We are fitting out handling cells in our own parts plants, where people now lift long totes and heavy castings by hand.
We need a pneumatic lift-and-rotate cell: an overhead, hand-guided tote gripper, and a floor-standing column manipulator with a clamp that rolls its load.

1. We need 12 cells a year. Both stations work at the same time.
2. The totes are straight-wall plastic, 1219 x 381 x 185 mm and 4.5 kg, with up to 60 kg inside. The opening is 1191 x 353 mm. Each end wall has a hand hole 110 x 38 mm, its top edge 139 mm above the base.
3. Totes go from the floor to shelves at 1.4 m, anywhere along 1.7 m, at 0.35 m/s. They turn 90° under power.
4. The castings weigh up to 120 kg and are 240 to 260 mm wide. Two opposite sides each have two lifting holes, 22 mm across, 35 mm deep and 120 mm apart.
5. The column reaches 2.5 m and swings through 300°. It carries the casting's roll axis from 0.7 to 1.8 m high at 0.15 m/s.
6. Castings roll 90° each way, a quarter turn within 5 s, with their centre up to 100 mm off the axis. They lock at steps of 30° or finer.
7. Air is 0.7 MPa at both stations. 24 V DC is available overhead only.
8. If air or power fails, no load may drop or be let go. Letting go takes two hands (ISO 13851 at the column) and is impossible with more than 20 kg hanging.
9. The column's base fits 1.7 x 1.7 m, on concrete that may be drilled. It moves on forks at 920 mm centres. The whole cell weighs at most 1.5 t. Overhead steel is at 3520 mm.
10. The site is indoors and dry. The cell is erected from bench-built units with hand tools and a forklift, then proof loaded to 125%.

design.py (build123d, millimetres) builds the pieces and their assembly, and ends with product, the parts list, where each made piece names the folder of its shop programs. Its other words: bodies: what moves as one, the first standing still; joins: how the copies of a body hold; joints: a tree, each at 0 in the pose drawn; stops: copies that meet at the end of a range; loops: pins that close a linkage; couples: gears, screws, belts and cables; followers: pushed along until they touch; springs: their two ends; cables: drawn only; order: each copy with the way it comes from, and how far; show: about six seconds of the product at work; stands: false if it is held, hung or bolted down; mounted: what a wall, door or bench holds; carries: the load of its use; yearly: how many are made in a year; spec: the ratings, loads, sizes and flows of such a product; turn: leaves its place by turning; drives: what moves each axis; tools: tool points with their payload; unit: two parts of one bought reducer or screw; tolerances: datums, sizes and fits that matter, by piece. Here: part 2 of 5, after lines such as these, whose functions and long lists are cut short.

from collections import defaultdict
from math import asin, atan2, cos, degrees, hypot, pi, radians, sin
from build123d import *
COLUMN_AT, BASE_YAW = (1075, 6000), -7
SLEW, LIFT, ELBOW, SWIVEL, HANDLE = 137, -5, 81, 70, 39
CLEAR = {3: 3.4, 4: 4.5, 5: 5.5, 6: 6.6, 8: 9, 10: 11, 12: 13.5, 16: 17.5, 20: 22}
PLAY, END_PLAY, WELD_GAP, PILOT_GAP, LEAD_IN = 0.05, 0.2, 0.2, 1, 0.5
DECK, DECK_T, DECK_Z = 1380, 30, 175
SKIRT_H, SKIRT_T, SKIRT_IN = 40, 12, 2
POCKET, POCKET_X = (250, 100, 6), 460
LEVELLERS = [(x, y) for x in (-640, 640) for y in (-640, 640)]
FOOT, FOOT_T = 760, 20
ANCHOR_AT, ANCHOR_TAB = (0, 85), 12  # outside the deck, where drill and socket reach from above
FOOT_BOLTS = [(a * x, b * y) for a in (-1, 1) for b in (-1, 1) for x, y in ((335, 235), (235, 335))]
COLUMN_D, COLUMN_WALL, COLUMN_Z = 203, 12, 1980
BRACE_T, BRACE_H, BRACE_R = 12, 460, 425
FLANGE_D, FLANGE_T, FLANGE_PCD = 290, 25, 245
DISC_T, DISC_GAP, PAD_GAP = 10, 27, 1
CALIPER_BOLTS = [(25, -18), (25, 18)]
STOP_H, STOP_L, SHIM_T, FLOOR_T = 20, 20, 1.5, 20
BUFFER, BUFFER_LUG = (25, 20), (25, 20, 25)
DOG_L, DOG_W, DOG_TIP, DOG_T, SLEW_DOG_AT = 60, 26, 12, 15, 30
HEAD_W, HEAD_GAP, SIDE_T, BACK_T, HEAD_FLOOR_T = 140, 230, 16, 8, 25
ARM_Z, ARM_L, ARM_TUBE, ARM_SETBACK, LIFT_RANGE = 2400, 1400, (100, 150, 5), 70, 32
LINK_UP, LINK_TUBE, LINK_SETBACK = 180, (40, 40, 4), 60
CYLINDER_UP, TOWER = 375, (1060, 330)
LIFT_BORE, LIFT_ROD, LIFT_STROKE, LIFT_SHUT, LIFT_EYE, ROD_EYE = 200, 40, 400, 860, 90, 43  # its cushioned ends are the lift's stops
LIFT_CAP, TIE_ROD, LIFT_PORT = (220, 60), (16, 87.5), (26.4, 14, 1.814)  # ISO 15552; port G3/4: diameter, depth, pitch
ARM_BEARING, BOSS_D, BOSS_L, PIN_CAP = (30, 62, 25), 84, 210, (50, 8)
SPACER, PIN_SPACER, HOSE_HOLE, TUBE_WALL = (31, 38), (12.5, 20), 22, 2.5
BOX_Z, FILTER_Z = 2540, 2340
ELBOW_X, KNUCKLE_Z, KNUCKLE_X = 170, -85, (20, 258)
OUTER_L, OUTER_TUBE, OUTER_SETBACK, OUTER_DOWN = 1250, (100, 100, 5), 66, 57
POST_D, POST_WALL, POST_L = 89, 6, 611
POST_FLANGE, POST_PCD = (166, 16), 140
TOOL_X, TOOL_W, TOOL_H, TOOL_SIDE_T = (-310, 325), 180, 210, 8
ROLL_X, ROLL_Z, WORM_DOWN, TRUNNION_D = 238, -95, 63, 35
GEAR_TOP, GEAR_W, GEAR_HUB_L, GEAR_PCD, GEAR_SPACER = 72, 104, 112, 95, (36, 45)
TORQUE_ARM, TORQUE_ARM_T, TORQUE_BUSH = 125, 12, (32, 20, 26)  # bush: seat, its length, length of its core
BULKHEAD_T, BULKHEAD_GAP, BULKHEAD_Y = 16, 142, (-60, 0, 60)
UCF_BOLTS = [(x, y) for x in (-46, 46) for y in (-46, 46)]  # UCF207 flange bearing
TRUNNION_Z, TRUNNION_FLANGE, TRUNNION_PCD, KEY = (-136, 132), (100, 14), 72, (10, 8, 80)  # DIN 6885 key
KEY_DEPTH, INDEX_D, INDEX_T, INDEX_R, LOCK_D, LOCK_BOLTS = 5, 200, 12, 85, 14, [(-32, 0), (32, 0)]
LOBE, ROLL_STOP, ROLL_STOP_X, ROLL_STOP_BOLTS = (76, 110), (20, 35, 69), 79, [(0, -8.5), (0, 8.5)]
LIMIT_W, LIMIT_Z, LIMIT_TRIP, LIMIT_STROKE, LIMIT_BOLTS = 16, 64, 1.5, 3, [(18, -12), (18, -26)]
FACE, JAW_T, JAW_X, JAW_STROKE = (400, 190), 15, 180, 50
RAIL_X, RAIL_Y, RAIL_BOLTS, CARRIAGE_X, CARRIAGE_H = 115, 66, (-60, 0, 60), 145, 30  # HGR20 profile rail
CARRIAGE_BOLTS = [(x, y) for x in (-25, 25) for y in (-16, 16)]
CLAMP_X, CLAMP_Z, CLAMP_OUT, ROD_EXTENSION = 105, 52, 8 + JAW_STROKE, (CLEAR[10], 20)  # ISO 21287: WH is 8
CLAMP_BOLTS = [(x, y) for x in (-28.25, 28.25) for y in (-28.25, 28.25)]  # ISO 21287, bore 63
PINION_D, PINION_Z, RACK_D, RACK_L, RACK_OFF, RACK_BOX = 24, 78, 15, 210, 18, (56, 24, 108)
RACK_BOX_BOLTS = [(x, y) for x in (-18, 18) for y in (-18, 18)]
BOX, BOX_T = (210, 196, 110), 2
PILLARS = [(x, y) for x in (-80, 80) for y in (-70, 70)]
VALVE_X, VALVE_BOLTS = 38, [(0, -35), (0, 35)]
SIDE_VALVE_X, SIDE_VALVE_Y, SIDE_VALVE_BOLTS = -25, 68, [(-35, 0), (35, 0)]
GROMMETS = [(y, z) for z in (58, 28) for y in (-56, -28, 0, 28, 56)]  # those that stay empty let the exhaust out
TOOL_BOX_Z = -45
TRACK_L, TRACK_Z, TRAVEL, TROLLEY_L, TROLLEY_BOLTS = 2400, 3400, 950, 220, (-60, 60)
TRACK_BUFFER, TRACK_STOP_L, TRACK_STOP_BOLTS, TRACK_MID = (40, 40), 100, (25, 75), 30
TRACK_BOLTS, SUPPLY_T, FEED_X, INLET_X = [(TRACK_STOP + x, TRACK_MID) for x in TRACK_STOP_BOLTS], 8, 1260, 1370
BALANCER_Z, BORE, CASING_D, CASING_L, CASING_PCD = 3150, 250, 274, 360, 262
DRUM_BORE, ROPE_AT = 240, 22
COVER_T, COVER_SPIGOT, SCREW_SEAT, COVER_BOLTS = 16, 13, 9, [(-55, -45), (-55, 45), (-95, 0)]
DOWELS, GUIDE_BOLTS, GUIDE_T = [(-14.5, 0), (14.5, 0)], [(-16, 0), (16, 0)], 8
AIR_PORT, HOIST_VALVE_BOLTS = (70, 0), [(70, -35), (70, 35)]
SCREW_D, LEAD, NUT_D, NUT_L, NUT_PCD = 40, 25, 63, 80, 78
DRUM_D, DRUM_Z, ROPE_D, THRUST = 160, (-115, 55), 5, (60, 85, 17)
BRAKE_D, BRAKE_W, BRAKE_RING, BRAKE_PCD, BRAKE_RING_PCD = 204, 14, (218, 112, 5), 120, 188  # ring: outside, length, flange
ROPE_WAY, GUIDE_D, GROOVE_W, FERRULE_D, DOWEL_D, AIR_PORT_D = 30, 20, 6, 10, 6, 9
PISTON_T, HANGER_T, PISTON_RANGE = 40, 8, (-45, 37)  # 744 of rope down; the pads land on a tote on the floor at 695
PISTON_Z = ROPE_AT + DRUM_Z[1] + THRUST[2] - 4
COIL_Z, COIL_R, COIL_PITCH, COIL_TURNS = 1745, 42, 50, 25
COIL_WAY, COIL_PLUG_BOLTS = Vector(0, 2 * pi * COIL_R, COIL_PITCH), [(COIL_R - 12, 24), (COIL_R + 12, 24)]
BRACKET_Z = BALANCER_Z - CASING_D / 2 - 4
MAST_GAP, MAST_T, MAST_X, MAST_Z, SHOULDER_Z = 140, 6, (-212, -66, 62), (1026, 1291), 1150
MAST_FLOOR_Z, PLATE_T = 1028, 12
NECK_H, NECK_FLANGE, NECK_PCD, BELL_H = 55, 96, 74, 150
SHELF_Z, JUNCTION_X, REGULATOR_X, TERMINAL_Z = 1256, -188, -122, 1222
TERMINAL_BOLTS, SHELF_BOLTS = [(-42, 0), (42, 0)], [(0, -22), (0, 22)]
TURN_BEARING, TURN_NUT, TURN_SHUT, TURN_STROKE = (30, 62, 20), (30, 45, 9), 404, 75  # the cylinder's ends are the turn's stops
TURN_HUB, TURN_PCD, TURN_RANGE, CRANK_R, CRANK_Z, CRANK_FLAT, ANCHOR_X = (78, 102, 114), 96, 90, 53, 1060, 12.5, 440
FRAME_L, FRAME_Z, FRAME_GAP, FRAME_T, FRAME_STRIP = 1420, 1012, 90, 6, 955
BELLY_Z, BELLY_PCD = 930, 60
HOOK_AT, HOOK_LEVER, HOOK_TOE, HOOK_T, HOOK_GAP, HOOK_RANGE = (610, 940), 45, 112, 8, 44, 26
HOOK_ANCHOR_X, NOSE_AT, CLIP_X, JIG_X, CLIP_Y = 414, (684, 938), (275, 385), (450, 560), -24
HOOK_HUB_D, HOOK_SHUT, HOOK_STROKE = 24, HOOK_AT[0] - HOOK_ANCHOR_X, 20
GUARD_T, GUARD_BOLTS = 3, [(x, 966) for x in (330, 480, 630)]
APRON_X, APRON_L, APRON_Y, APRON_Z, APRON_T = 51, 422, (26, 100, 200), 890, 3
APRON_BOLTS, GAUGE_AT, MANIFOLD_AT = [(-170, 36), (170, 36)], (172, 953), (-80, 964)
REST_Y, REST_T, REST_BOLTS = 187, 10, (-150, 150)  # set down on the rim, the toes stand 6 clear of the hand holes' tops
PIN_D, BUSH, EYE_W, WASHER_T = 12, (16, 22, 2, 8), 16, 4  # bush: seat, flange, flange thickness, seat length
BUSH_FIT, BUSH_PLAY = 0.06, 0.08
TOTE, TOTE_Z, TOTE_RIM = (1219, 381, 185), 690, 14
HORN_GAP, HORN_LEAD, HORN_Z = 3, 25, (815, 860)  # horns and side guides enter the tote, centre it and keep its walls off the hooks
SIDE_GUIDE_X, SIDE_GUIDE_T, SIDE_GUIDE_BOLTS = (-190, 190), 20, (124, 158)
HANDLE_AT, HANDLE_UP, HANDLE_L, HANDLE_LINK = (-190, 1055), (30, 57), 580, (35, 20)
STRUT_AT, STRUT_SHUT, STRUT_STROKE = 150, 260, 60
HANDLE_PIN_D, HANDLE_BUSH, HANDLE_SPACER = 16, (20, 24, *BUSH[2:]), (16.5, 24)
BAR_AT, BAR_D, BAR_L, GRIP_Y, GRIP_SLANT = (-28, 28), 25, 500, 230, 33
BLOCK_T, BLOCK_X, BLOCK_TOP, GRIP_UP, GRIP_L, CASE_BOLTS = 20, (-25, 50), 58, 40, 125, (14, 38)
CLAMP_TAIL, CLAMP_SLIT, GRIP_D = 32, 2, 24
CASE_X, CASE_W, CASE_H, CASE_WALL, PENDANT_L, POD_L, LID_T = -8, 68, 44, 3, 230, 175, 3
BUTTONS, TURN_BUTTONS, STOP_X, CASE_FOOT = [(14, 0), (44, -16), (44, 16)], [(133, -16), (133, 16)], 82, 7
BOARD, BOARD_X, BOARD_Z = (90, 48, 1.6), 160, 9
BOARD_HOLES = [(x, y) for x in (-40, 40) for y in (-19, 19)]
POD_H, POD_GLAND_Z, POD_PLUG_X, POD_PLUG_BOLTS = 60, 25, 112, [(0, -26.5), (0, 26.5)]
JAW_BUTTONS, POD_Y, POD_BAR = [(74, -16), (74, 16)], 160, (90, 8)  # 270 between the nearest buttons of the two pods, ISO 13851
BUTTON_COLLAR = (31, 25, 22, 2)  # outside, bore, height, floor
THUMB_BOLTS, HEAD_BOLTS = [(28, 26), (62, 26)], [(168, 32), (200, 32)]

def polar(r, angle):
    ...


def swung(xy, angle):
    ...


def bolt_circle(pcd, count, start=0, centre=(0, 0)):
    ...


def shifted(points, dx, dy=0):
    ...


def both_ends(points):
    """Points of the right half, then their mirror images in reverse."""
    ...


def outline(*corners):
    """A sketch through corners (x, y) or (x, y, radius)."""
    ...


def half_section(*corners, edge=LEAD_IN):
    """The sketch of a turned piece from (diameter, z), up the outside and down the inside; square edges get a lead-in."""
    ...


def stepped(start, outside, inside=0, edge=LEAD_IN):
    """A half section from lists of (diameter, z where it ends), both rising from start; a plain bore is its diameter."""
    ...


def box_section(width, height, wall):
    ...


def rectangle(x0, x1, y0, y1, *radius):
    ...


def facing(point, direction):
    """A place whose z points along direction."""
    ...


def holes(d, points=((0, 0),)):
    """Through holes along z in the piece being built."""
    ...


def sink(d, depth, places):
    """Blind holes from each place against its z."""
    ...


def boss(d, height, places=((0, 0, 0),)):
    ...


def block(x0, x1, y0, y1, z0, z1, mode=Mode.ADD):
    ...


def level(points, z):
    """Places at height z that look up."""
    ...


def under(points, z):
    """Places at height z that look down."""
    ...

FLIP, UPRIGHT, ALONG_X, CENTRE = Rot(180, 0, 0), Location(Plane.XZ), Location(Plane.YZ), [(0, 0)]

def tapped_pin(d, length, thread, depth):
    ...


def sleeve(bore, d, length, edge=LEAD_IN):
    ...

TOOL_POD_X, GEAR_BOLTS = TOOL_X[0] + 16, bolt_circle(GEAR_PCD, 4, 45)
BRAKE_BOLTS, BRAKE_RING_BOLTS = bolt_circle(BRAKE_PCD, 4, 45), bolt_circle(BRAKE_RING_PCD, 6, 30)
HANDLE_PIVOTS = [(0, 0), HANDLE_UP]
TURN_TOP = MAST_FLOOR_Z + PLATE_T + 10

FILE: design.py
def make_crank_spacer():
    return sleeve(*SPACER, CRANK_Z - TURN_TOP)


def make_crank():
    with BuildPart() as crank:
        with BuildSketch():
            add(outline((-26, -26, 25), (14, -26, 40), (CRANK_R + 12, -11, 10), (CRANK_R + 12, 11, 10), (14, 26, 40), (-26, 26, 25)), rotation=TURN_RANGE / 2)
        extrude(amount=PLATE_T)
        with BuildSketch():
            Circle(TURN_BEARING[0] / 2 + 0.1)
            split(bisect_by=Plane.YZ.offset(CRANK_FLAT + 0.1), keep=Keep.BOTTOM)
        extrude(amount=PLATE_T, mode=Mode.SUBTRACT)
        holes(10, [polar(CRANK_R, TURN_RANGE / 2)])
    return crank.part


# ---------------------------------------------------------------- Tote frame

HOOK_ANCHOR = (HOOK_ANCHOR_X, HOOK_AT[1] + HOOK_LEVER)
MANIFOLD_BOLTS = [(-60, 0), (60, 0)]
CLIPS, JIG_HOLES = both_ends([(x, CLIP_Y) for x in CLIP_X]), [(x, CLIP_Y) for x in JIG_X]


def horn(size, tip):
    """The corners of a guide from its tip up to its land, inside a tote that is size across."""
    (foot, knee), land = HORN_Z, size / 2 - TOTE_RIM - HORN_GAP
    return [(land - HORN_LEAD - tip, foot, 4), (land - HORN_LEAD, foot, 4), (land, knee, 20)]


def make_frame_side():
    guide = horn(TOTE[0], 14)
    with BuildPart() as side:
        extrude(outline(*both_ends([(120, BELLY_Z - 6, 40), (290, FRAME_STRIP, 40), (545, FRAME_STRIP, 10), *guide, (guide[-1][0], 885, 3), (612, 885, 8),
                                    (702, 926, 8), (702, 950, 8), (658, 968, 8), (658, FRAME_Z)])), FRAME_T)
        holes(CLEAR[6], both_ends([HOOK_AT, HOOK_ANCHOR, NOSE_AT]))
        holes(5, [*both_ends(GUARD_BOLTS), *shifted(MANIFOLD_BOLTS, *MANIFOLD_AT)])
    return side.part


def make_frame_top():
    half = FRAME_GAP / 2 + 2 * FRAME_T
    with BuildPart() as top:
        extrude(rectangle(-FRAME_L / 2, FRAME_L / 2, -half, half, 15), FRAME_T)
        holes(TURN_HUB[0] + 6)
        holes(5, [(APRON_X + x, side * y) for x, y in APRON_BOLTS for side in (-1, 1)])
        holes(CLEAR[6], CLIPS)
        holes(5, JIG_HOLES)  # hold it in the welding jig, and are then stopped with screws
    return top.part


def make_belly_plate():
    with BuildPart() as plate:
        extrude(rectangle(-100, 100, -FRAME_GAP / 2, FRAME_GAP / 2), PLATE_T)
        holes(38.3)
        holes(8, bolt_circle(BELLY_PCD, 4, 45))
    return plate.part


def make_guard():
    with BuildPart() as guard:
        extrude(outline((285, 895, 36), (625, 895, 8), (655, 912, 8), (655, 978, 5), (285, 978, 25)), GUARD_T)
        holes(CLEAR[5], GUARD_BOLTS)
        holes(14, [HOOK_AT])
    return guard.part


def apron():
    """A Z of sheet, its section in x and z: from the frame's top, down past the frame, and out over the tote's rim."""
    (inner, web, outer), top, t = APRON_Y, FRAME_Z + FRAME_T, APRON_T
    with BuildPart() as sheet:
        extrude(Plane.XZ * outline((inner, top), (web, top, t), (web, APRON_Z, 2 * t), (outer, APRON_Z), (outer, APRON_Z + t),
                                   (web + t, APRON_Z + t, t), (web + t, top + t, 2 * t), (inner, top + t)), APRON_L / 2, both=True)
        extrude(Plane.XY.offset(top) * rectangle(0, 58, -115, 115, 8), t, mode=Mode.SUBTRACT)
        holes(CLEAR[5], [(y, x) for x, y in APRON_BOLTS])
        holes(CLEAR[4], [(REST_Y, x) for x in REST_BOLTS])
        holes(CLEAR[6], [(y, x) for x in SIDE_GUIDE_X for y in SIDE_GUIDE_BOLTS])
    return sheet.part


def make_rear_apron():
    return apron()


def make_front_apron():
    with BuildPart() as front:
        add(apron())
        with BuildSketch(Plane.YZ.offset(APRON_Y[1])):
            with Locations((GAUGE_AT[0] - APRON_X, GAUGE_AT[1])):
                Circle(20)
            with Locations(*[(MANIFOLD_AT[0] - APRON_X, z) for z in (926, 980)]):
                RectangleRounded(130, 42, 8)
        extrude(amount=APRON_T, mode=Mode.SUBTRACT)
    return front.part


def make_rest_pad():
    with BuildPart() as pad:
        extrude(rectangle(-200, 200, -13, 13, 5), REST_T)
        holes(4, [(x, 0) for x in REST_BOLTS])
    return pad.part


def make_side_guide():
    guide = horn(TOTE[1], 14)
    with BuildPart() as wedge:
        extrude(outline(*guide, (guide[-1][0], APRON_Z), (APRON_Y[1] + 10, APRON_Z), (APRON_Y[1] + 10, HORN_Z[1], 20)), SIDE_GUIDE_T)
        sink(6, 20, [facing((y, APRON_Z, SIDE_GUIDE_T / 2), (0, 1, 0)) for y in SIDE_GUIDE_BOLTS])
    return wedge.part


def make_hook():
    with BuildPart() as hook:  # the tote bears on the toe inboard of the pivot, so its weight draws the hook shut
        extrude(outline((-42, -HOOK_TOE - 20, 10), (-6, -HOOK_TOE - 20, 5), (6, -HOOK_TOE - 7, 2), (6, -HOOK_TOE, 2), (-20, -HOOK_TOE, 4), (-20, -45, 20), (22, -14, 20),
                        (13, HOOK_LEVER + 13, 11), (-13, HOOK_LEVER + 13, 11), (-42, -25, 40)), HOOK_T)
        holes(HOOK_HUB_D + WELD_GAP)
        holes(CLEAR[6], [(0, HOOK_LEVER)])
    return hook.part


HOOK_HUB_L = FRAME_GAP - 2 * BUSH[2] - 2 * END_PLAY


def make_hook_hub():
    with BuildPart() as hub:
        revolve(stepped(0, [(HOOK_HUB_D, HOOK_HUB_L)], [(BUSH[0], BUSH[3] + 1), (14, HOOK_HUB_L - BUSH[3] - 1), (BUSH[0], HOOK_HUB_L)], 0.3))
    return hub.part


def make_frame_pin():
    return tapped_pin(PIN_D - BUSH_PLAY, FRAME_GAP, 6, 17)


def make_lever_pin():
    return tapped_pin(PIN_D - BUSH_PLAY, HOOK_GAP, 6, 17)


def make_anchor_spacer():
    return sleeve(*PIN_SPACER, (FRAME_GAP - EYE_W) / 2)


# ---------------------------------------------------------------- Handle

def make_handle_link():
    with BuildPart() as link:
        with BuildSketch():
            SlotCenterPoint((HANDLE_L / 2, 0), (0, 0), HANDLE_LINK[0])
        extrude(amount=HANDLE_LINK[1])
        holes(HANDLE_BUSH[0], [(0, 0), (HANDLE_L, 0)])
        holes(10, [(STRUT_AT, 0)])
    return link.part


def make_handle_pin():
    return tapped_pin(HANDLE_PIN_D - BUSH_PLAY, MAST_GAP, 8, 18)


def make_handle_spacer():
    return sleeve(*HANDLE_SPACER, (MAST_GAP - HANDLE_LINK[1]) / 2 - BUSH[2] - END_PLAY)


def make_handle_cheek():
    with BuildPart() as cheek:
        extrude(outline((-56, 14, 18), (-8, -26, 18), (26, -6, 15), (56, 68, 16), (22, 80, 15), (-46, 54, 18)), MAST_T)
        holes(CLEAR[8], HANDLE_PIVOTS)
        holes(BAR_D + WELD_GAP, [BAR_AT])
    return cheek.part


def make_handlebar():
    with BuildPart() as bar:
        boss(BAR_D, BAR_L)
        holes(BAR_D - 2 * TUBE_WALL)
    return bar.part


def clamp_outline():
    rear, front = BLOCK_X
    return outline((-18, -CLAMP_TAIL, 3), (18, -CLAMP_TAIL, 3), (18, -5, 10), (front, 36, 8), (front, BLOCK_TOP, 3), (rear, BLOCK_TOP, 3), (rear, 10, 10), (-18, -5, 10))


def make_grip_clamp():
    with BuildPart() as clamp:
        extrude(clamp_outline(), BLOCK_T)
        holes(BAR_D)
        block(-CLAMP_SLIT / 2, CLAMP_SLIT / 2, -CLAMP_TAIL, 0, 0, BLOCK_T, Mode.SUBTRACT)
        sink(CLEAR[8], 18, [facing((-18, -22, BLOCK_T / 2), (-1, 0, 0))])
        sink(8, 18, [facing((18, -22, BLOCK_T / 2), (1, 0, 0))])
        sink(10, 26, [facing((BLOCK_X[0], GRIP_UP, BLOCK_T / 2), (-1, 0, 0))])
        sink(5, 15, [facing((x, BLOCK_TOP, BLOCK_T / 2), (0, 1, 0)) for x in CASE_BOLTS])
    return clamp.part


def make_grip_stem():
    with BuildPart() as stem:
        revolve(stepped(-16, [(10, -3), (7.6, 0), (GRIP_D, GRIP_L)]))
    return stem.part


def lid_bolts(length):
    return [(x, side * (CASE_W / 2 - 6)) for x in (CASE_X + 6, CASE_X + length - 6) for side in (-1, 1)]


def case(length, height):
    end, half = CASE_X + length, CASE_W / 2
    with BuildPart() as shell:
        extrude(rectangle(CASE_X, end, -half, half, 7), height)
        chamfer(shell.edges().group_by(Axis.Z)[0], 2)
        extrude(Plane.XY.offset(CASE_WALL) * rectangle(CASE_X + CASE_WALL, end - CASE_WALL, CASE_WALL - half, half - CASE_WALL, 4), height, mode=Mode.SUBTRACT)
        block(CASE_X + CASE_WALL, BLOCK_X[1] + 8, CASE_WALL - half, half - CASE_WALL, CASE_WALL, CASE_FOOT)
        boss(9, height - CASE_WALL, level(lid_bolts(length), CASE_WALL))
        sink(2.3, 10, level(lid_bolts(length), height))
        holes(CLEAR[5], [(x, 0) for x in CASE_BOLTS])
    return shell.part


def cheek_places(points, out=0):
    """Places on both flanks of the pendant."""
    return [facing((x, side * (CASE_W / 2 + out), z), (0, side, 0)) for side in (-1, 1) for x, z in points]


PENDANT_GLAND = facing((CASE_X + PENDANT_L, 0, 28), (1, 0, 0))
POD_GLAND = facing((CASE_X + POD_L, 0, POD_GLAND_Z), (1, 0, 0))


def make_pendant_case():
    with BuildPart() as pendant:
        add(case(PENDANT_L, CASE_H))
        boss(7, BOARD_Z - CASE_WALL, level(shifted(BOARD_HOLES, BOARD_X), CASE_WALL))
        sink(2.3, 7, level(shifted(BOARD_HOLES, BOARD_X), BOARD_Z))
        boss(8, 8, cheek_places([*THUMB_BOLTS, *HEAD_BOLTS], -9))
        sink(2.3, 8, cheek_places([*THUMB_BOLTS, *HEAD_BOLTS]))
        sink(12.5, CASE_WALL, [PENDANT_GLAND])
    return pendant.part


def make_pod_case():
    with BuildPart() as pod:
        add(case(POD_L, POD_H))
        boss(7, BOARD_Z - CASE_WALL, level(shifted(POD_PLUG_BOLTS, POD_PLUG_X), CASE_WALL))
        sink(2.3, 7, level(shifted(POD_PLUG_BOLTS, POD_PLUG_X), BOARD_Z))
        sink(25.5, CASE_WALL, [POD_GLAND])
    return pod.part


def lid(length):
    with BuildPart() as plate:
        extrude(rectangle(CASE_X, CASE_X + length, -CASE_W / 2, CASE_W / 2, 7), LID_T)
        holes(CLEAR[3], lid_bolts(length))
        holes(16.2, BUTTONS)
    return plate.part


def make_pendant_lid():
    with BuildPart() as plate:
        add(lid(PENDANT_L))
        holes(16.2, [(STOP_X, 0), *TURN_BUTTONS])
    return plate.part


def make_pod_lid():
    with BuildPart() as plate:
        add(lid(POD_L))
        holes(16.2, JAW_BUTTONS)
    return plate.part


def make_button_collar():
    d, bore, height, floor = BUTTON_COLLAR
    with BuildPart() as collar:  # held under a clamp or release button, and too deep for an elbow
        revolve(stepped(0, [(d, height)], [(16.2, floor), (bore, height)]))
    return collar.part


def make_thumb_guard():
    with BuildPart() as guard:
        extrude(outline((-6, 4, 8), (88, 16, 10), (92, 52, 14), (40, 64, 30), (-12, 60, 8)), LID_T)
        holes(CLEAR[3], THUMB_BOLTS)
    return guard.part


def make_head_guard():
    with BuildPart() as guard:
        extrude(outline((160, -22, 10), (205, -22, 25), (238, 5, 20), (232, 50, 18), (148, 48, 10)), LID_T)
        holes(CLEAR[3], HEAD_BOLTS)
    return guard.part


def make_control_board():
    length, width, thick = BOARD
    with BuildPart() as board:
        extrude(rectangle(-length / 2, length / 2, -width / 2, width / 2), thick)
        holes(3.2, BOARD_HOLES)
    return board.part


# ---------------------------------------------------------------- Bought parts

FLATS = {12: 18, 16: 24, 20: 30, 24: 36}
CAP_HEADS = {4: (7, 3), 5: (8.5, 4), 6: (10, 5), 8: (13, 6), 10: (16, 8), 12: (18, 10), 16: (24, 14)}


def hexagon(flats, z0, z1, mode=Mode.ADD):
    extrude(Plane.XY.offset(z0) * outline(*bolt_circle(flats / cos(pi / 6), 6)), z1 - z0, mode=mode)


def turned(start, outside, inside=0, edge=0):
    with BuildPart() as part:
        revolve(stepped(start, outside, inside, edge))
    return part.part


def make_cap_screw(d, length):
    head, key = CAP_HEADS[d]
    with BuildPart() as screw:
        revolve(half_section((0, -length), (d - 1, -length), (d, 0.5 - length), (d, 0), (head, 0), (head, 0.9 * d), (head - 0.2 * d, d), (0, d), edge=0))
        hexagon(key, d / 2, d, Mode.SUBTRACT)
    return screw.part


def make_button_screw(d, length):
    head, key = {4: (7.6, 2.5), 5: (9.5, 3), 6: (10.5, 4), 8: (14, 5)}[d]
    with BuildPart() as screw:
        revolve(half_section((0, -length), (d, -length), (d, 0), (head, 0), (head, 0.08 * d), (0.9 * head, 0.22 * d), (0.75 * d, 0.55 * d), (0, 0.55 * d), edge=0))
        hexagon(key, 0.2 * d, d, Mode.SUBTRACT)
    return screw.part


def make_bolt(d, length):
    with BuildPart() as bolt:
        boss(d, length, under(CENTRE, 0))
        hexagon(FLATS[d], 0, 0.625 * d)
    return bolt.part


def make_set_screw(d, length):
    with BuildPart() as screw:
        boss(d, length, under(CENTRE, 0))
        hexagon(d / 2, -2.3, 0, Mode.SUBTRACT)
    return screw.part


def make_shoulder_screw(length):
    with BuildPart() as screw:
        revolve(stepped(-16, [(10, 0), (PIN_D - PLAY, length), (18, length + 9)], edge=0))
        hexagon(6, length + 4, length + 9, Mode.SUBTRACT)
    return screw.part


def make_tapping_screw(length):
    with BuildPart() as screw:
        revolve(half_section((0, -length), (0.6, -length), (2.9, 2.3 - length), (2.9, 0), (5.5, 0), (5.5, 1.4), (3.6, 2.4), (0, 2.4), edge=0))
    return screw.part


def make_nut(d, flats, height):
    with BuildPart() as nut:
        hexagon(flats, 0, height)
        holes(d)
    return nut.part


def make_lock_nut(d, height):
    with BuildPart() as nut:
        hexagon(FLATS[d], 0, height)
        boss(0.87 * FLATS[d], height + 0.3 * d)
        holes(d)
    return nut.part


def make_slotted_nut(bore, d, height):
    with BuildPart() as nut:
        revolve(half_section((bore, 0), (d - 8, 0), (d, 2.5), (d, height), (bore, height), edge=0))
        with PolarLocations(d / 2, 4):
            Box(5, 7, 2 * height, mode=Mode.SUBTRACT)
    return nut.part


def make_nut_washer(bore):
    return sleeve(bore + 0.2, {30: 42, 60: 75, 80: 100}[bore], SHIM_T, 0)


def make_cone(bore, d, width):  # rollers and balls, packed with grease, are drawn as part of their inner rings
    race = (bore + d) / 2
    with BuildPart() as cone:
        revolve(half_section((bore, 0), (race + 6, 0), (race - 6, width), (bore, width), edge=0))
    return cone.part


def make_cup(bore, d, width):
    race = (bore + d) / 2 + 0.1
    with BuildPart() as cup:
        revolve(half_section((race + 3, width / 4), (d, width / 4), (d, width), (race - 6, width), edge=0))
    return cup.part


def make_inner_ring(bore, d, width):
    return turned(0, [(bore + 10, 4), (bore + 17, width - 4), (bore + 10, width)], bore)


def make_outer_ring(bore, d, width):
    return turned(0, [(d, width)], [(bore + 10.2, 3.98), (bore + 17.04, width - 3.98), (bore + 10.2, width)])


def make_shaft_washer(bore, d, width):
    return turned(0, [(d - 7, 2), (d - 2.2, width / 2)], bore)


def make_housing_washer(bore, d, width):
    return turned(1, [(d, width)], [(d - 6, 1.9), (d - 2, width / 2), (bore + 2, width)])


def make_lip_seal(bore, d, width):
    with BuildPart() as seal:
        revolve(half_section((bore + 4, 1), (d - 6, 1), (d - 6, 0), (d + 0.4, 0), (d + 0.4, width), (d - 6, width), (d - 6, width - 1), (bore + 4, width - 1),
                             (bore - 1.2, width / 2 + 0.5), (bore - 1.2, width / 2 - 0.5), edge=0))
    return seal.part


def make_leveller():
    with BuildPart() as foot:
        revolve(half_section((0, 0), (80, 0), (80, 12), (36, 28), (24, 28), (24, DECK_Z + 35), (0, DECK_Z + 35), edge=0))
        hexagon(30, 28, 44)
        extrude(rectangle(-22, 22, 0, ANCHOR_AT[1] + 21, 20), ANCHOR_TAB)  # tab for the floor anchor
        holes(CLEAR[16], [ANCHOR_AT])
    return foot.part


def make_caliper():
    with BuildPart() as caliper:
        extrude(rectangle(-18, 45, -30, 30, 8), -45)
        boss(40, 34, [facing((20, -30, -22), (0, -1, 0))])
        block(-26, 3, -31, 31, -DISC_GAP - DISC_T - PAD_GAP, PAD_GAP - DISC_GAP, Mode.SUBTRACT)
        sink(8, 20, level(CALIPER_BOLTS, 0))
    return caliper.part


LIFT_FRONT = 3 * LIFT_CAP[1] + LIFT_STROKE
LIFT_INLET = facing((LIFT_FRONT + LIFT_CAP[1] / 2, LIFT_CAP[0] / 2, 0), (0, 1, 0))


def make_lift_barrel():
    half, cap = LIFT_CAP[0] / 2, LIFT_CAP[1]
    tube = LIFT_FRONT - 2 * cap
    with BuildPart() as barrel:
        extrude(outline((-31, -31, 30), (cap, -45), (cap, 45), (-31, 31, 30)), LIFT_EYE / 2, both=True)
        holes(ARM_BEARING[0])
        for x in (cap, LIFT_FRONT):
            extrude(Plane.YZ.offset(x) * rectangle(-half, half, -half, half, 18), cap)
        boss(LIFT_BORE + 10, tube, [ALONG_X * Pos(0, 0, 2 * cap)])
        boss(TIE_ROD[0], tube, [ALONG_X * Pos(a * TIE_ROD[1], b * TIE_ROD[1], 2 * cap) for a in (-1, 1) for b in (-1, 1)])
        boss(75, cap, [ALONG_X * Pos(0, 0, LIFT_FRONT + cap)])
        sink(LIFT_BORE, tube, [ALONG_X * Pos(0, 0, LIFT_FRONT)])
        sink(LIFT_ROD + 0.2, 2 * cap, [ALONG_X * Pos(0, 0, LIFT_FRONT + 2 * cap)])
        sink(LIFT_PORT[0], LIFT_PORT[1] + 2, [LIFT_INLET])
    return barrel.part


def make_lift_rod():
    length = LIFT_SHUT - 2 * LIFT_CAP[1]
    with BuildPart() as rod:
        extrude(outline((31, 31, 28), (-95, 26), (-95, -26), (31, -31, 28)), ROD_EYE / 2, both=True)
        holes(ARM_BEARING[0])
        boss(LIFT_ROD, length - 95, [ALONG_X * Pos(0, 0, -length)])
        boss(LIFT_BORE - 0.2, 60, [ALONG_X * Pos(0, 0, -length)])
    return rod.part


def make_piston_switch():
    with BuildPart() as switch:
        block(-17, 17, -13, 13, -6, 26)
        extrude(Plane.YZ * rectangle(-TIE_ROD[0] / 2, TIE_ROD[0] / 2, -TIE_ROD[0], TIE_ROD[0] / 2, 7.9), 17, both=True, mode=Mode.SUBTRACT)
    return switch.part


def make_buffer(d, length, stud_d, stud_l):
    return turned(-stud_l, [(stud_d, 0), (d, length)], edge=1)


def make_round_barrel(bore, rod, stroke, eye):
    with BuildPart() as barrel:
        extrude(outline((-13, -13, 11), (22, -8), (22, 8), (-13, 13, 11)), eye / 2 - END_PLAY, both=True)
        holes(PIN_D)
        boss(bore + 6, stroke + 70, [ALONG_X * Pos(0, 0, 22)])
        sink(bore, stroke + 20, [ALONG_X * Pos(0, 0, stroke + 67)])
        sink(rod + 0.1, 25, [ALONG_X * Pos(0, 0, stroke + 92)])
    return barrel.part


def make_round_rod(bore, rod, shut, eye):
    with BuildPart() as piston:
        extrude(outline((13, 13, 11), (-34, 9), (-34, -9), (13, -13, 11)), eye / 2 - END_PLAY, both=True)
        holes(PIN_D)
        boss(rod, shut - 81, [ALONG_X * Pos(0, 0, 47 - shut)])
        boss(bore - 0.1, 20, [ALONG_X * Pos(0, 0, 47 - shut)])
    return piston.part


def make_strut_rod():
    with BuildPart() as rod:
        add(make_round_rod(16, 10, STRUT_SHUT, EYE_W))
        extrude(Plane.XZ * outline((-20, 7), (-20, 12), (-95, 19), (-95, 15), (-32, 7)), 6, both=True)  # release lever
    return rod.part


def make_bush(bore, seat, flange, thick, length):
    return turned(-length, [(seat + BUSH_FIT, 0), (flange, thick)], bore, 0.3)


def make_clamp_barrel():
    with BuildPart() as barrel:
        extrude(rectangle(-38, 38, -38, 38, 9), -99)
        sink(63, JAW_STROKE + 20, level(CENTRE, -14))
        sink(16.1, 14, level(CENTRE, 0))
        sink(8, 18, level(CLAMP_BOLTS, 0))
    return barrel.part


def make_clamp_rod():
    with BuildPart() as rod:
        revolve(stepped(-34, [(62.9, -14), (16, CLAMP_OUT)], edge=0))
        sink(10, 18, level(CENTRE, CLAMP_OUT))
    return rod.part


def make_pinion(play=0):  # drawn to the pitch circle, and the racks to their pitch lines
    return turned(-12, [(10 + play, -7 - play), (PINION_D - 2 * PLAY + 3 * play, 7 + play), (10 + play, 12)])


def make_rack_box():
    length, width, height = RACK_BOX
    with BuildPart() as box:
        extrude(rectangle(-length / 2, length / 2, -width, width, 4), 8)
        extrude(rectangle(-length / 2, length / 2, -width / 2, width / 2, 2), height)
        sink(RACK_D + 2 * PLAY, length, [facing((length / 2, 0, PINION_Z + side * RACK_OFF), (1, 0, 0)) for side in (-1, 1)])
        add(Pos(0, 0, PINION_Z) * UPRIGHT * make_pinion(2 * PLAY), mode=Mode.SUBTRACT)
        holes(CLEAR[6], RACK_BOX_BOLTS)
    return box.part


def make_rack():
    with BuildPart() as rack:
        revolve(stepped(-RACK_L, [(RACK_D, 0)]))
        block(-RACK_D, RACK_D, RACK_OFF - PINION_D / 2, RACK_D, -RACK_L, -RACK_L / 2, Mode.SUBTRACT)
        sink(8, 20, level(CENTRE, 0))
    return rack.part


def rail_section(gap):
    return Plane.YZ * outline(*both_ends([(10 + gap, 0), (10 + gap, 7 + gap), (7 + gap, 9 + gap), (7 + gap, 12 - gap), (10 + gap, 14 - gap), (10 + gap, 17.5 + gap)]))


def make_rail():
    with BuildPart() as rail:
        extrude(rail_section(0), 80, both=True)
        with Locations(*[(x, 0, 17.5) for x in RAIL_BOLTS]):
            CounterBoreHole(3, 4.75, 8.5)
    return rail.part


def make_carriage():
    with BuildPart() as carriage:
        block(-46, 46, -22, 22, 4.6, CARRIAGE_H)
        extrude(rail_section(PLAY), 50, both=True, mode=Mode.SUBTRACT)
        sink(5, 6, level(CARRIAGE_BOLTS, CARRIAGE_H))
    return carriage.part


def make_flange_housing():
    with BuildPart() as housing:
        extrude(rectangle(-58.5, 58.5, -58.5, 58.5, 12), 16)
        boss(92, 32)
        holes(14, UCF_BOLTS)
        revolve(stepped(0, [(55.1, 11.9), (62.1, 24.1), (55.1, 32)], edge=0), mode=Mode.SUBTRACT)
    return housing.part


def make_flange_insert():
    with BuildPart() as insert:
        revolve(stepped(2, [(55, 12), (62, 24), (55, 45)], TRUNNION_D, 0))
        sink(6, 12, [facing((27.5, 0, 39), (1, 0, 0))])
    return insert.part


WORM_AXIS, MOTOR_BOLTS = Pos(0, -WORM_DOWN, 0) * ALONG_X, bolt_circle(78, 4, 45)


def make_gear_case():
    with BuildPart() as gears:
        extrude(rectangle(-GEAR_TOP, GEAR_TOP, -102, GEAR_TOP, 14), GEAR_W / 2, both=True)
        boss(60, 30, [WORM_AXIS * Pos(0, 0, 70)])
        boss(90, 12, [WORM_AXIS * Pos(0, 0, 98)])
        revolve(stepped(-GEAR_W / 2, [(56.1, -18.1), (112, 18.1), (56.1, GEAR_W / 2)], edge=0), mode=Mode.SUBTRACT)
        add(WORM_AXIS * turned(-60.1, [(25.1, 60.1), (22.1, 110)]), mode=Mode.SUBTRACT)
        sink(8, 16, under(GEAR_BOLTS, -GEAR_W / 2))
        sink(6, 12, [WORM_AXIS * place for place in level(MOTOR_BOLTS, 110)])
    return gears.part


def make_worm_wheel():
    with BuildPart() as wheel:
        revolve(stepped(-GEAR_HUB_L / 2, [(56, -18), (100, 18), (56, GEAR_HUB_L / 2)], TRUNNION_D + PLAY, 0))
        block(-KEY[0] / 2, KEY[0] / 2, 0, TRUNNION_D / 2 + 3.3, -GEAR_HUB_L / 2, GEAR_HUB_L / 2, Mode.SUBTRACT)
    return wheel.part


def make_worm():
    with BuildPart() as worm:
        revolve(stepped(-60, [(25, 60), (22, 108)], edge=0))
        sink(14, 30, level(CENTRE, 108))
        block(0, 9.3, -2.5, 2.5, 78, 108, Mode.SUBTRACT)
    return worm.part


def make_motor_case():
    with BuildPart() as motor:
        revolve(stepped(0, [(90, 10), (66, 140), (30, 160)], edge=2))
        revolve(stepped(0, [(14.1, 19.9), (44.1, 120.1)], edge=0), mode=Mode.SUBTRACT)
        holes(CLEAR[6], MOTOR_BOLTS)
    return motor.part


def make_motor_rotor():
    with BuildPart() as rotor:
        revolve(stepped(-30, [(14, 20), (44, 120)], edge=0))
        block(0, 9, -2.5, 2.5, -28, -5)
    return rotor.part


def make_torque_bush():
    seat, length, core = TORQUE_BUSH
    return turned(-core / 2, [(20, -length / 2), (seat + BUSH_FIT, length / 2), (20, core / 2)], 12.2, LEAD_IN)


def make_limit_valve():
    with BuildPart() as valve:
        extrude(Plane.XY.offset(-36) * rectangle(-LIMIT_W / 2, LIMIT_W / 2, -6, 24, 2), 33)
        revolve(stepped(-16 - LIMIT_STROKE, [(9.1, -12), (6.1, 0)], edge=0), mode=Mode.SUBTRACT)
        sink(CLEAR[4], LIMIT_W, [facing((LIMIT_W / 2, y, z), (1, 0, 0)) for y, z in LIMIT_BOLTS])
    return valve.part


def make_key():
    with BuildPart() as key:
        with BuildSketch():
            SlotOverall(KEY[2], KEY[0], rotation=90)
        extrude(amount=KEY[1])
    return key.part


def make_lock_barrel():
    with BuildPart() as barrel:
        extrude(rectangle(-45, 45, -22, 22, 8), 12)
        boss(36, 52)
        revolve(stepped(10, [(25, 28), (LOCK_D + 0.1, 52)], edge=0), mode=Mode.SUBTRACT)
        holes(CLEAR[10], LOCK_BOLTS)
    return barrel.part


def make_valve(bonnet):
    with BuildPart() as valve:
        extrude(rectangle(-28, 28, -42, 42, 5), 6)
        extrude(rectangle(-28, 28, -27, 27, 5), 66)
        boss(34, 66 + bonnet)
        holes(CLEAR[6], VALVE_BOLTS)
    return valve.part


def make_side_valve():
    with BuildPart() as valve:
        extrude(rectangle(-42, 42, -20, 20, 5), 6)
        extrude(rectangle(-27, 27, -20, 20, 3), 68)
        holes(CLEAR[6], SIDE_VALVE_BOLTS)
    return valve.part


GAUGE_PORT, INLET_PORT = facing((0, -27, 40), (0, -1, 0)), facing((28, 12, 24), (1, 0, 0))

THROTTLE_PORTS, PORT = [facing((x, 27, 48), (0, 1, 0)) for x in (-12, 12)], (13.2, 10, 1.337)  # G1/4: diameter, depth, pitch


def make_hoist_valve():
    with BuildPart() as valve:
        add(make_valve(24))
        sink(14.4, 1.5, under(CENTRE, 0))
        sink(AIR_PORT_D, 12, under(CENTRE, 0))
        sink(10, 12, [GAUGE_PORT])
        sink(PORT[0], PORT[1] + 2, [INLET_PORT, *THROTTLE_PORTS])
    return valve.part


def make_filter():
    with BuildPart() as unit:
        add(make_valve(12))
        boss(46, 95, [facing((28, 0, 38), (1, 0, 0))])
        boss(36, 28, [facing((-28, 0, 38), (-1, 0, 0))])
    return unit.part


def make_pillar():
    length = BOX[2] - 2 * BOX_T
    with BuildPart() as pillar:
        hexagon(10, 0, length)
        boss(6, 10, under(CENTRE, 0))
        sink(6, 14, level(CENTRE, length))
    return pillar.part


def make_grommet(wall):
    return turned(-wall - 2, [(HOSE_HOLE + 2, -wall), (HOSE_HOLE, 0), (HOSE_HOLE + 5, 2)], 18)


def make_gland():
    with BuildPart() as gland:
        revolve(half_section((6.5, -8), (12, -8), (12, 5.5), (16.7, 5.5), (16.7, 16), (12, 22), (6.5, 22), edge=0))
        add(make_nut(12, 15, 3.5))
    return gland.part


def make_loom_gland():
    with BuildPart() as gland:
        revolve(half_section((14, -10), (25, -10), (25, 8), (30, 8), (30, 22), (22, 30), (14, 30), edge=0))
        add(make_nut(25, 30, 6))
    return gland.part


def make_track():
    with BuildPart() as track:
        extrude(Plane.YZ * Pos(0, 30) * box_section(56, 60, 4), TRACK_L / 2, both=True)
        block(-TRACK_L, TRACK_L, -6, 6, 0, 4, Mode.SUBTRACT)
        for x in (-TRACK_L / 3, TRACK_L / 3):
            block(x - 40, x + 40, -20, 20, 60, 110)
            block(x - 60, x + 60, -70, 70, 110, 120)
            sink(CLEAR[16], 10, level([(x, -48), (x, 48)], 120))
        sink(CLEAR[12], 56, [facing((x, -28, z), (0, -1, 0)) for x, z in both_ends(TRACK_BOLTS)])
    return track.part


BUFFER_SEAT = facing((0, 0, 0), (-1, 0, 0))


def make_track_stop():
    with BuildPart() as stop:
        extrude(Plane.YZ * rectangle(-24, 24, -20, 20, 3), TRACK_STOP_L)
        sink(CLEAR[12], 48, [facing((x, -24, 0), (0, -1, 0)) for x in TRACK_STOP_BOLTS])
        sink(8, 14, [BUFFER_SEAT])
    return stop.part


def make_trolley():
    with BuildPart() as trolley:
        extrude(Plane.XZ * rectangle(-TROLLEY_L / 2, TROLLEY_L / 2, -95, 46, 8), 4, both=True)
        boss(51.8, 39.6, [facing((x, 19.8, 30), (0, -1, 0)) for x in (-75, 75)])
        boss(20, 47.8, [facing((x, 23.9, 30), (0, -1, 0)) for x in (-75, 75)])
        boss(TRACK_BUFFER[0], 6, [facing((side * TROLLEY_L / 2, 0, TRACK_MID), (-side, 0, 0)) for side in (-1, 1)])
        sink(CLEAR[16], 8, [facing((x, -4, -65), (0, -1, 0)) for x in TROLLEY_BOLTS])
    return trolley.part


SCREW_END = CASING_L / 2 - COVER_SPIGOT + SCREW_SEAT


def make_ball_screw():
    with BuildPart() as screw:
        revolve(stepped(-SCREW_END, [(SCREW_D, SCREW_END)]))
        for end in (level, under):
            z = SCREW_END if end is level else -SCREW_END
            sink(16, 34, end(CENTRE, z))
            sink(DOWEL_D, 10, end(DOWELS, z))
    return screw.part


def make_ball_nut():
    with BuildPart() as nut:
        revolve(stepped(-14, [(93, 0), (NUT_D - PLAY, NUT_L - 14)], SCREW_D, 0))
        holes(CLEAR[8], bolt_circle(NUT_PCD, 6))
    return nut.part


def make_brake_rotor():
    with BuildPart() as rotor:  # its two linked shoes and their springs are drawn as part of it
        revolve(stepped(-BRAKE_W, [(BRAKE_D, 0)], 96))
        holes(CLEAR[8], BRAKE_BOLTS)
    return rotor.part


def make_brake_ring():
    d, length, flange = BRAKE_RING
    with BuildPart() as ring:  # as long as the drum's whole travel
        revolve(stepped(0, [(d, length)], [(BRAKE_RING_PCD - 18, flange), (BRAKE_D + 2, length)]))
        holes(CLEAR[6], BRAKE_RING_BOLTS)
    return ring.part


def make_coiled_lead():
    with BuildPart() as coil:
        with BuildLine():
            path = Helix(COIL_PITCH, COIL_PITCH * COIL_TURNS, COIL_R)
        with BuildSketch(Plane(path @ 0, z_dir=path % 0)):
            Circle(6)
        sweep(is_frenet=True)
    return coil.part


def make_coil_plug():
    with BuildPart() as plug:
        extrude(rectangle(COIL_R - 19, COIL_R + 19, 13, 35, 4), -24)
        boss(16, 17, [facing((COIL_R, 0, COIL_Z + COIL_PITCH * COIL_TURNS - BRACKET_Z), COIL_WAY)])
        sink(5, 14, level(COIL_PLUG_BOLTS, 0))
    return plug.part


def make_swivel_body():
    with BuildPart() as body:
        revolve(half_section((0, 63), (86, 63), (80, 80), (80, 135), (62, 155), (22, 155), (22, 205), (10, 215), (0, 215), edge=0))
        revolve(stepped(63, [(30.1, 99.9), (48.1, 120.1)], edge=0), mode=Mode.SUBTRACT)
        block(30, 66, -18, 18, 100, 132)
        boss(12, 100, level([(57, 0)], 132))
        block(50, 65, -10, 7, 212, 233)
        block(COIL_R - 10, 65, -26, -10, 212, 233)
        boss(16, 14, [facing((COIL_R, 0, 225), -COIL_WAY)])
    return body.part


def make_swivel_rotor():
    with BuildPart() as rotor:
        revolve(half_section((0, -28), (16, -28), (16, 14), (84, 14), (100, 22), (100, 54), (88, 62.9), (30, 62.9), (30, 100), (48, 100), (48, 120), (0, 120), edge=0))
        hexagon(30, 0, 14)
    return rotor.part


def make_unit(length, width, height, bolts):
    """A valve or junction block, screwed on from behind."""
    with BuildPart() as unit:
        extrude(rectangle(-length / 2, length / 2, -width / 2, width / 2, 4), height)
        sink(5, 14, under(bolts, 0))
    return unit.part


def make_valve_terminal():
    with BuildPart() as terminal:
        add(make_unit(100, 80, 24, TERMINAL_BOLTS))
        for x in (-28, 0, 28):
            block(x - 9, x + 9, -50, 50, 24, 62)
    return terminal.part


def make_tool_regulator():
    with BuildPart() as regulator:
        add(make_unit(44, 56, 36, SHELF_BOLTS))
        boss(32, 70)
        boss(30, 12, [facing((0, 28, 19), (0, 1, 0))])
    return regulator.part


def make_manifold():
    with BuildPart() as manifold:
        extrude(rectangle(-70, 70, -12, 12, 4), 6)
        extrude(rectangle(-52, 52, -45, 36, 4), 32)
        holes(CLEAR[5], MANIFOLD_BOLTS)
    return manifold.part


def make_button():
    return turned(-20, [(13, -12), (16, 0), (22, 4), (17, 8)])


def make_mushroom():
    return turned(-20, [(13, -12), (16, 0), (22, 4), (14, 10), (30, 20)], edge=1)


def make_thumb_switch():
    near, far = CASE_BOLTS
    with BuildPart() as switch:
        extrude(rectangle(near - 7, far + 7, -BLOCK_T / 2, BLOCK_T / 2, 4), 4)
        boss(15, 14, level([((near + far) / 2, 0)], 0))
        boss(11, 18, level([((near + far) / 2, 0)], 0))
        holes(CLEAR[5], [(near, 0), (far, 0)])
    return switch.part


def make_connector():
    with BuildPart() as connector:
        extrude(rectangle(-8, 8, -30, 30, 3), BOARD[2])
        block(-8, 8, -22.5, 22.5, 0, 26)
        holes(CLEAR[3], POD_PLUG_BOLTS)
    return connector.part


def make_supply_socket():
    with BuildPart() as socket:
        extrude(rectangle(-18, 18, -45, 45, 4), 6)
        extrude(rectangle(-18, 18, -28, 28, 4), 40)
        boss(12, 56)  # M12, A-coded
        holes(CLEAR[6], VALVE_BOLTS)
    return socket.part


def make_tube_clip():
    with BuildPart() as clip:
        block(-7, 7, -16, 7, -22, 0)
        sink(6, 16, level(CENTRE, 0))
        sink(6.5, 14, [facing((7, -10, -16), (1, 0, 0))])
    return clip.part


def make_grip():
    bore = 0.97 * GRIP_D
    with BuildPart() as grip:
        revolve(half_section((bore, 0), (42, 0), (42, 5), (31, 10), (33, 60), (31, 118), (36, 124), (32, GRIP_L + 4), (0, GRIP_L + 4), (0, GRIP_L), (bore, GRIP_L), edge=0))
    return grip.part


def make_tote():
    length, width, height = TOTE
    x, y, lintel = length / 2 - TOTE_RIM, width / 2 - TOTE_RIM, HOOK_AT[1] - HOOK_TOE - TOTE_Z + 1  # the 1 mm that the toes rise as they open
    with BuildPart() as tote:
        extrude(rectangle(-x - 4, x + 4, -y - 4, y + 4, 12), height)
        for z, band in ((8, 5), (lintel, 6), (height - 20, 20)):
            extrude(Plane.XY.offset(z) * rectangle(-length / 2, length / 2, -width / 2, width / 2, 18), band)
        for rib in (-575, -545, -370, -125, 125, 370, 545, 575):
            block(rib - 2, rib + 2, 1 - width / 2, width / 2 - 1, 10, height - 10)
        for rib in (-150, -80, 80, 150):
            block(1 - length / 2, length / 2 - 1, rib - 2, rib + 2, 10, height - 10)
        for z in range(36, lintel, 26):
            for rib in (-575, 545):
                block(rib, rib + 30, 1 - width / 2, width / 2 - 1, z, z + 3)
        extrude(Plane.XY.offset(4) * rectangle(-x, x, -y, y, 8), height, mode=Mode.SUBTRACT)
        extrude(Plane.YZ * rectangle(-55, 55, lintel - 38, lintel, 12), length, both=True, mode=Mode.SUBTRACT)
    return tote.part


def make_piston_seal():
    with BuildPart() as seal:  # its lips stand free, and press on the bore and the groove
        revolve(half_section((BORE - 16, 0), (BORE - 2, 0), (BORE + 2, 8), (BORE + 2, 9), (BORE - 3, 9), (BORE - 8, 3), (BORE - 13, 9), (BORE - 16.6, 9), edge=0))
    return seal.part


def make_o_ring(bore, cord):
    with BuildPart() as ring:
        Torus((bore + cord) / 2, cord / 2)
    return ring.part


# ---------------------------------------------------------------- Where each copy goes, in the order of assembly

PLACES, BODIES, JOINS = defaultdict(list), defaultdict(list), []
X, Y, Z = Vector(1, 0, 0), Vector(0, 1, 0), Vector(0, 0, 1)


def point(frame, *xyz):
    return [round(v, 3) for v in (frame * Pos(*xyz)).position]


def heading(frame, way=Z):
    return [round(v, 6) for v in (frame * Pos(way)).position - frame.position]


def put(name, body, frame, places=(Pos(),), way=Z, travel=60, **joins):
    """Copies at places in a frame; each comes from its own way. weld=["Deck"] joins it to the latest such copy."""
    steps = []
    for place in places:
        PLACES[name].append(frame * place)
        copy = f"{name}-{len(PLACES[name])}"
        BODIES[body].append(copy)
        JOINS.extend([copy, f"{other}-{len(PLACES[other])}" if other in PLACES else other, kind] for kind, others in joins.items() for other in others)
        steps.append({"put": [copy], "from": heading(frame * place, way), "travel": travel})
    return steps


def screws(kind, d, length, body, frame, places):
    return put(f"{kind} M{d}x{length}", body, frame, places, travel=length + 2)


def unit(*parts):
    """The parts of one bought unit go in together, the way of the first."""
    return [{**parts[0][0], "put": [steps[0]["put"][0] for steps in parts]}]


def group(name, steps, frame=Pos(), way=Z, travel=200):
    return [{"group": name, "steps": steps}, {"put": ["@" + name], "from": heading(frame, way), "travel": travel}]


def pair(gap, t):
    """Two like plates, gap apart along z."""
    return [Pos(0, 0, gap / 2), Pos(0, 0, -gap / 2 - t)]


def both_faces(points, z):
    return [*level(points, z), *under(points, -z)]


def strut(frame, tail, nose):
    """The places of a cylinder's barrel and rod, between two points of a frame's plane."""
    turn = Rot(0, 0, degrees(atan2(nose[1] - tail[1], nose[0] - tail[0])))
    return frame * Pos(*tail) * turn, frame * Pos(*nose) * turn


WORLD = Pos()
BASE = Pos(*COLUMN_AT) * Rot(0, 0, BASE_YAW)
COLUMN_FOOT = BASE * Pos(0, 0, DECK_Z) * Rot(0, 0, 45)
COUPLING = Pos(*COLUMN_AT) * Pos(1030, -230, 14) * ALONG_X
HEAD = Pos(*COLUMN_AT) * Rot(0, 0, SLEW)
COLUMN_TOP = HEAD * Pos(0, 0, COLUMN_Z)
SHOULDER = HEAD * Pos(0, 0, ARM_Z) * UPRIGHT
ARM, LINK = SHOULDER * Rot(0, 0, LIFT), SHOULDER * Pos(0, LINK_UP) * Rot(0, 0, LIFT)
LIFT_TAIL, LIFT_NOSE = strut(SHOULDER, (0, CYLINDER_UP), swung(TOWER, LIFT))
PISTON_SWITCH = LIFT_TAIL * Pos(LIFT_FRONT - 40, TIE_ROD[1], -TIE_ROD[1]) * Rot(-135, 0, 0)
HEAD_BACK = HEAD * Location(Plane((-HEAD_W / 2 - BACK_T, 0, 0), (0, 0, -1), (-1, 0, 0)))
HEAD_BOX, FILTER = HEAD_BACK * Pos(-BOX_Z, 0), HEAD_BACK * Pos(-FILTER_Z, 0)
KNUCKLE = SHOULDER * Pos(*polar(ARM_L, LIFT))
ELBOW_SEAT = KNUCKLE * Pos(ELBOW_X, KNUCKLE_Z) * Rot(-90, 0, 0)
OUTER = ELBOW_SEAT * Rot(0, 0, ELBOW)
POST = OUTER * Pos(OUTER_L, 0, -OUTER_DOWN - OUTER_TUBE[1] - POST_FLANGE[1]) * FLIP
POST_END = POST * Pos(0, 0, POST_L + 3 * POST_FLANGE[1] + DISC_T + DISC_GAP)
TOOL = POST_END * FLIP * Rot(0, 0, SWIVEL)
TOOL_BOX = TOOL * Location(Plane((ROLL_X, -TOOL_W / 2 - TOOL_SIDE_T, TOOL_BOX_Z), (0, 0, -1), (0, -1, 0)))
ROLL = TOOL * Pos(ROLL_X, 0, ROLL_Z) * ALONG_X
MOTOR, LOCK = ROLL * WORM_AXIS * Pos(0, 0, 110), ROLL * Pos(0, -INDEX_R, BULKHEAD_GAP / 2 + BULKHEAD_T)
CRADLE = ROLL * Pos(0, 0, TRUNNION_Z[1] + TRUNNION_FLANGE[1] + INDEX_T + JAW_T)
LIMITS = {side: ROLL * Pos(way * (ROLL_STOP_X + (ROLL_STOP[0] + LIMIT_W) / 2), -LOBE[0], BULKHEAD_GAP / 2 + BULKHEAD_T + LIMIT_Z) * Rot(-90, 0, 0)
          for side, way in (("right", 1), ("left", -1))}
PINION = CRADLE * Pos(0, RAIL_Y, PINION_Z) * Rot(-90, 0, 0)
TRACK = Pos(0, HANGER_T, TRACK_Z)
BALANCER = Pos(-ROPE_AT, DRUM_D / 2, BALANCER_Z) * Rot(0, 90, 0)
DRUM, PISTON = BALANCER * Pos(0, 0, ROPE_AT) * Rot(0, 0, -90), BALANCER * Pos(0, 0, PISTON_Z)
HOIST_VALVE = BALANCER * Pos(*AIR_PORT, CASING_L / 2 + COVER_T)
FEED, INLET = (TRACK * Location(Plane((x, 28 + SUPPLY_T, TRACK_MID), -Z, Y)) for x in (FEED_X, INLET_X))
COIL_BRACKET = Pos(0, 0, BRACKET_Z)
NECK_Z = MAST_Z[1] + PLATE_T
BELL_Z = NECK_Z + NECK_H + PLATE_T
ROPE_SWIVEL = Pos(0, 0, BELL_Z + BELL_H)
TERMINAL = Location(Plane((MAST_X[2] - 2 * MAST_T, 0, TERMINAL_Z), (0, -1, 0), (-1, 0, 0)))
TURN_TAIL, TURN_NOSE = strut(Pos(0, 0, CRANK_Z + PLATE_T + WASHER_T + EYE_W / 2), (ANCHOR_X, 0), polar(CRANK_R, TURN_RANGE / 2))
LOWER_LINK, UPPER_LINK = (UPRIGHT * Pos(*at) * Rot(0, 0, 180 - HANDLE) for at in shifted(HANDLE_PIVOTS, *HANDLE_AT))
HANDLE_HEAD = UPRIGHT * Pos(*HANDLE_AT) * Pos(*polar(HANDLE_L, 180 - HANDLE))
STRUT_TAIL, STRUT_NOSE = strut(UPRIGHT * Pos(*HANDLE_AT, (HANDLE_LINK[1] + EYE_W) / 2 + WASHER_T), polar(STRUT_AT, 180 - HANDLE),
                               *shifted([polar(HANDLE_L - STRUT_AT, 180 - HANDLE)], *HANDLE_UP))
GRIPS = [HANDLE_HEAD * Pos(*BAR_AT, side * GRIP_Y) * Rot(0, 0, GRIP_SLANT) for side in (1, -1)]
PENDANT, THUMB = (grip * Pos(0, BLOCK_TOP) * Rot(-90, 0, 0) for grip in GRIPS)
TOOL_PODS = [TOOL * Pos(TOOL_POD_X, y, POD_BAR[1]) for y in (-POD_Y, POD_Y)]
ENDS = {"right": Rot(0, 0, 0), "left": Rot(0, 0, 180)}


def base_steps():
    reach, skirt_z = DECK / 2 - SKIRT_IN, DECK_Z - DECK_T - SKIRT_H / 2
    feet = [Pos(x, y) * Rot(0, 0, 180 * (y < 0)) for x, y in LEVELLERS]
    return [
        *put("Deck", "ground", BASE * Pos(0, 0, DECK_Z - DECK_T)),
        *put("Skirt", "ground", BASE, [Rot(0, 0, 90 * k) * Pos(reach - SKIRT_T / 2, reach, skirt_z) * UPRIGHT for k in range(4)], -Y, weld=["Deck"]),
        *put("Fork pocket", "ground", BASE, [Pos(x, reach, skirt_z - (SKIRT_H + POCKET[1]) / 2) * UPRIGHT for x in (-POCKET_X, POCKET_X)], -Y, weld=["Skirt-2", "Skirt-4"]),
        *put("Levelling foot", "ground", BASE, feet, -Z, 220),
        *put("Floor anchor", "ground", BASE, [foot * Pos(*ANCHOR_AT) for foot in feet], travel=200),  # the floor is drilled through the tabs
        *put("Lock nut M16", "ground", BASE, [foot * Pos(*ANCHOR_AT, ANCHOR_TAB) for foot in feet], travel=30),
        *put("Nut M24", "ground", BASE, level(LEVELLERS, DECK_Z)),
        *group("column", [
            *put("Foot plate", "ground", COLUMN_FOOT),
            *put("Column", "ground", COLUMN_FOOT * Pos(0, 0, FOOT_T), weld=["Foot plate"]),
            *put("Brace", "ground", COLUMN_FOOT, [Rot(0, 0, 45 + 90 * k) * Pos(0, BRACE_T / 2, FOOT_T) * UPRIGHT for k in range(4)], X, weld=["Foot plate", "Column"]),
            *put("Column flange", "ground", COLUMN_TOP * Pos(0, 0, -FLANGE_T), weld=["Column"])]),
        *put("Air coupling", "ground", COUPLING),
        *screws("Bolt", 20, 50, "ground", COLUMN_FOOT, level(FOOT_BOLTS, FOOT_T))]


def gauge_steps(body, panel, t):
    return [*put("Gauge", body, panel), *put("Gauge nut", body, panel, under(CENTRE, -t), travel=25)]


def valve_box_steps(which, body, frame, valves, side_valves=()):
    steps = [*put(f"{which} box tray", body, frame),
             *put("Pillar", body, frame, level(PILLARS, BOX_T)),
             *put("Grommet", body, frame, [facing((BOX[0] / 2, y, z), X) for y, z in GROMMETS], travel=10)]
    for valve, x in zip(valves, (-VALVE_X, VALVE_X)):
        steps += [*put(valve, body, frame * Pos(x, 0, BOX_T), travel=120), *screws("Cap screw", 6, 14, body, frame * Pos(x, 0, BOX_T), level(VALVE_BOLTS, 6))]
    for valve, y in zip(side_valves, (-SIDE_VALVE_Y, SIDE_VALVE_Y)):
        seat = frame * Pos(SIDE_VALVE_X, y, BOX_T)
        steps += [*put(valve, body, seat, travel=120), *screws("Cap screw", 6, 14, body, seat, level(SIDE_VALVE_BOLTS, 6))]
    cover = [*put(f"{which} box cover", body, frame * Pos(0, 0, BOX[2]) * FLIP * Rot(0, 0, 90)),
             *gauge_steps(body, frame * Pos(0, 0, BOX[2]), BOX_T)]
    return [*steps, *group(f"{body} box cover", cover, frame, travel=120), *screws("Button screw", 6, 12, body, frame, level(PILLARS, BOX[2]))]


def caliper_steps(body, seat, disc, floor=FLOOR_T):
    """The parking brake under a floor plate, slid over the rim of its disc."""
    place = seat * Rot(0, 0, 180) * Pos(disc / 2, 0)
    return [*put("Caliper", body, place, way=X, travel=30), *screws("Cap screw", 8, 35, body, place, level(CALIPER_BOLTS, floor))]


def buffer_steps(body, lugs, ways):
    return put("Stop buffer", body, WORLD, [lug * facing((0, way * BUFFER_LUG[1] / 2, DISC_GAP / 2), Y * way) for lug, way in zip(lugs, ways)], travel=10)


def dog_steps(body, floor, frame, r):
    """A stop dog between its buffers."""
    pivot = frame * Pos(r + DOG_L, 0)
    lugs = [pivot * Pos(-DOG_L / 2, side * ((DOG_W + BUFFER_LUG[1]) / 2 + BUFFER[1])) for side in (-1, 1)]
    return [*put("Buffer lug", body, WORLD, lugs, weld=[floor]), *buffer_steps(body, lugs, (1, -1)), *put("Eye washer", body, pivot),
            *put("Stop dog", body, pivot * Pos(0, 0, WASHER_T)), *put("Cylinder screw", body, pivot * Pos(0, 0, WASHER_T))]
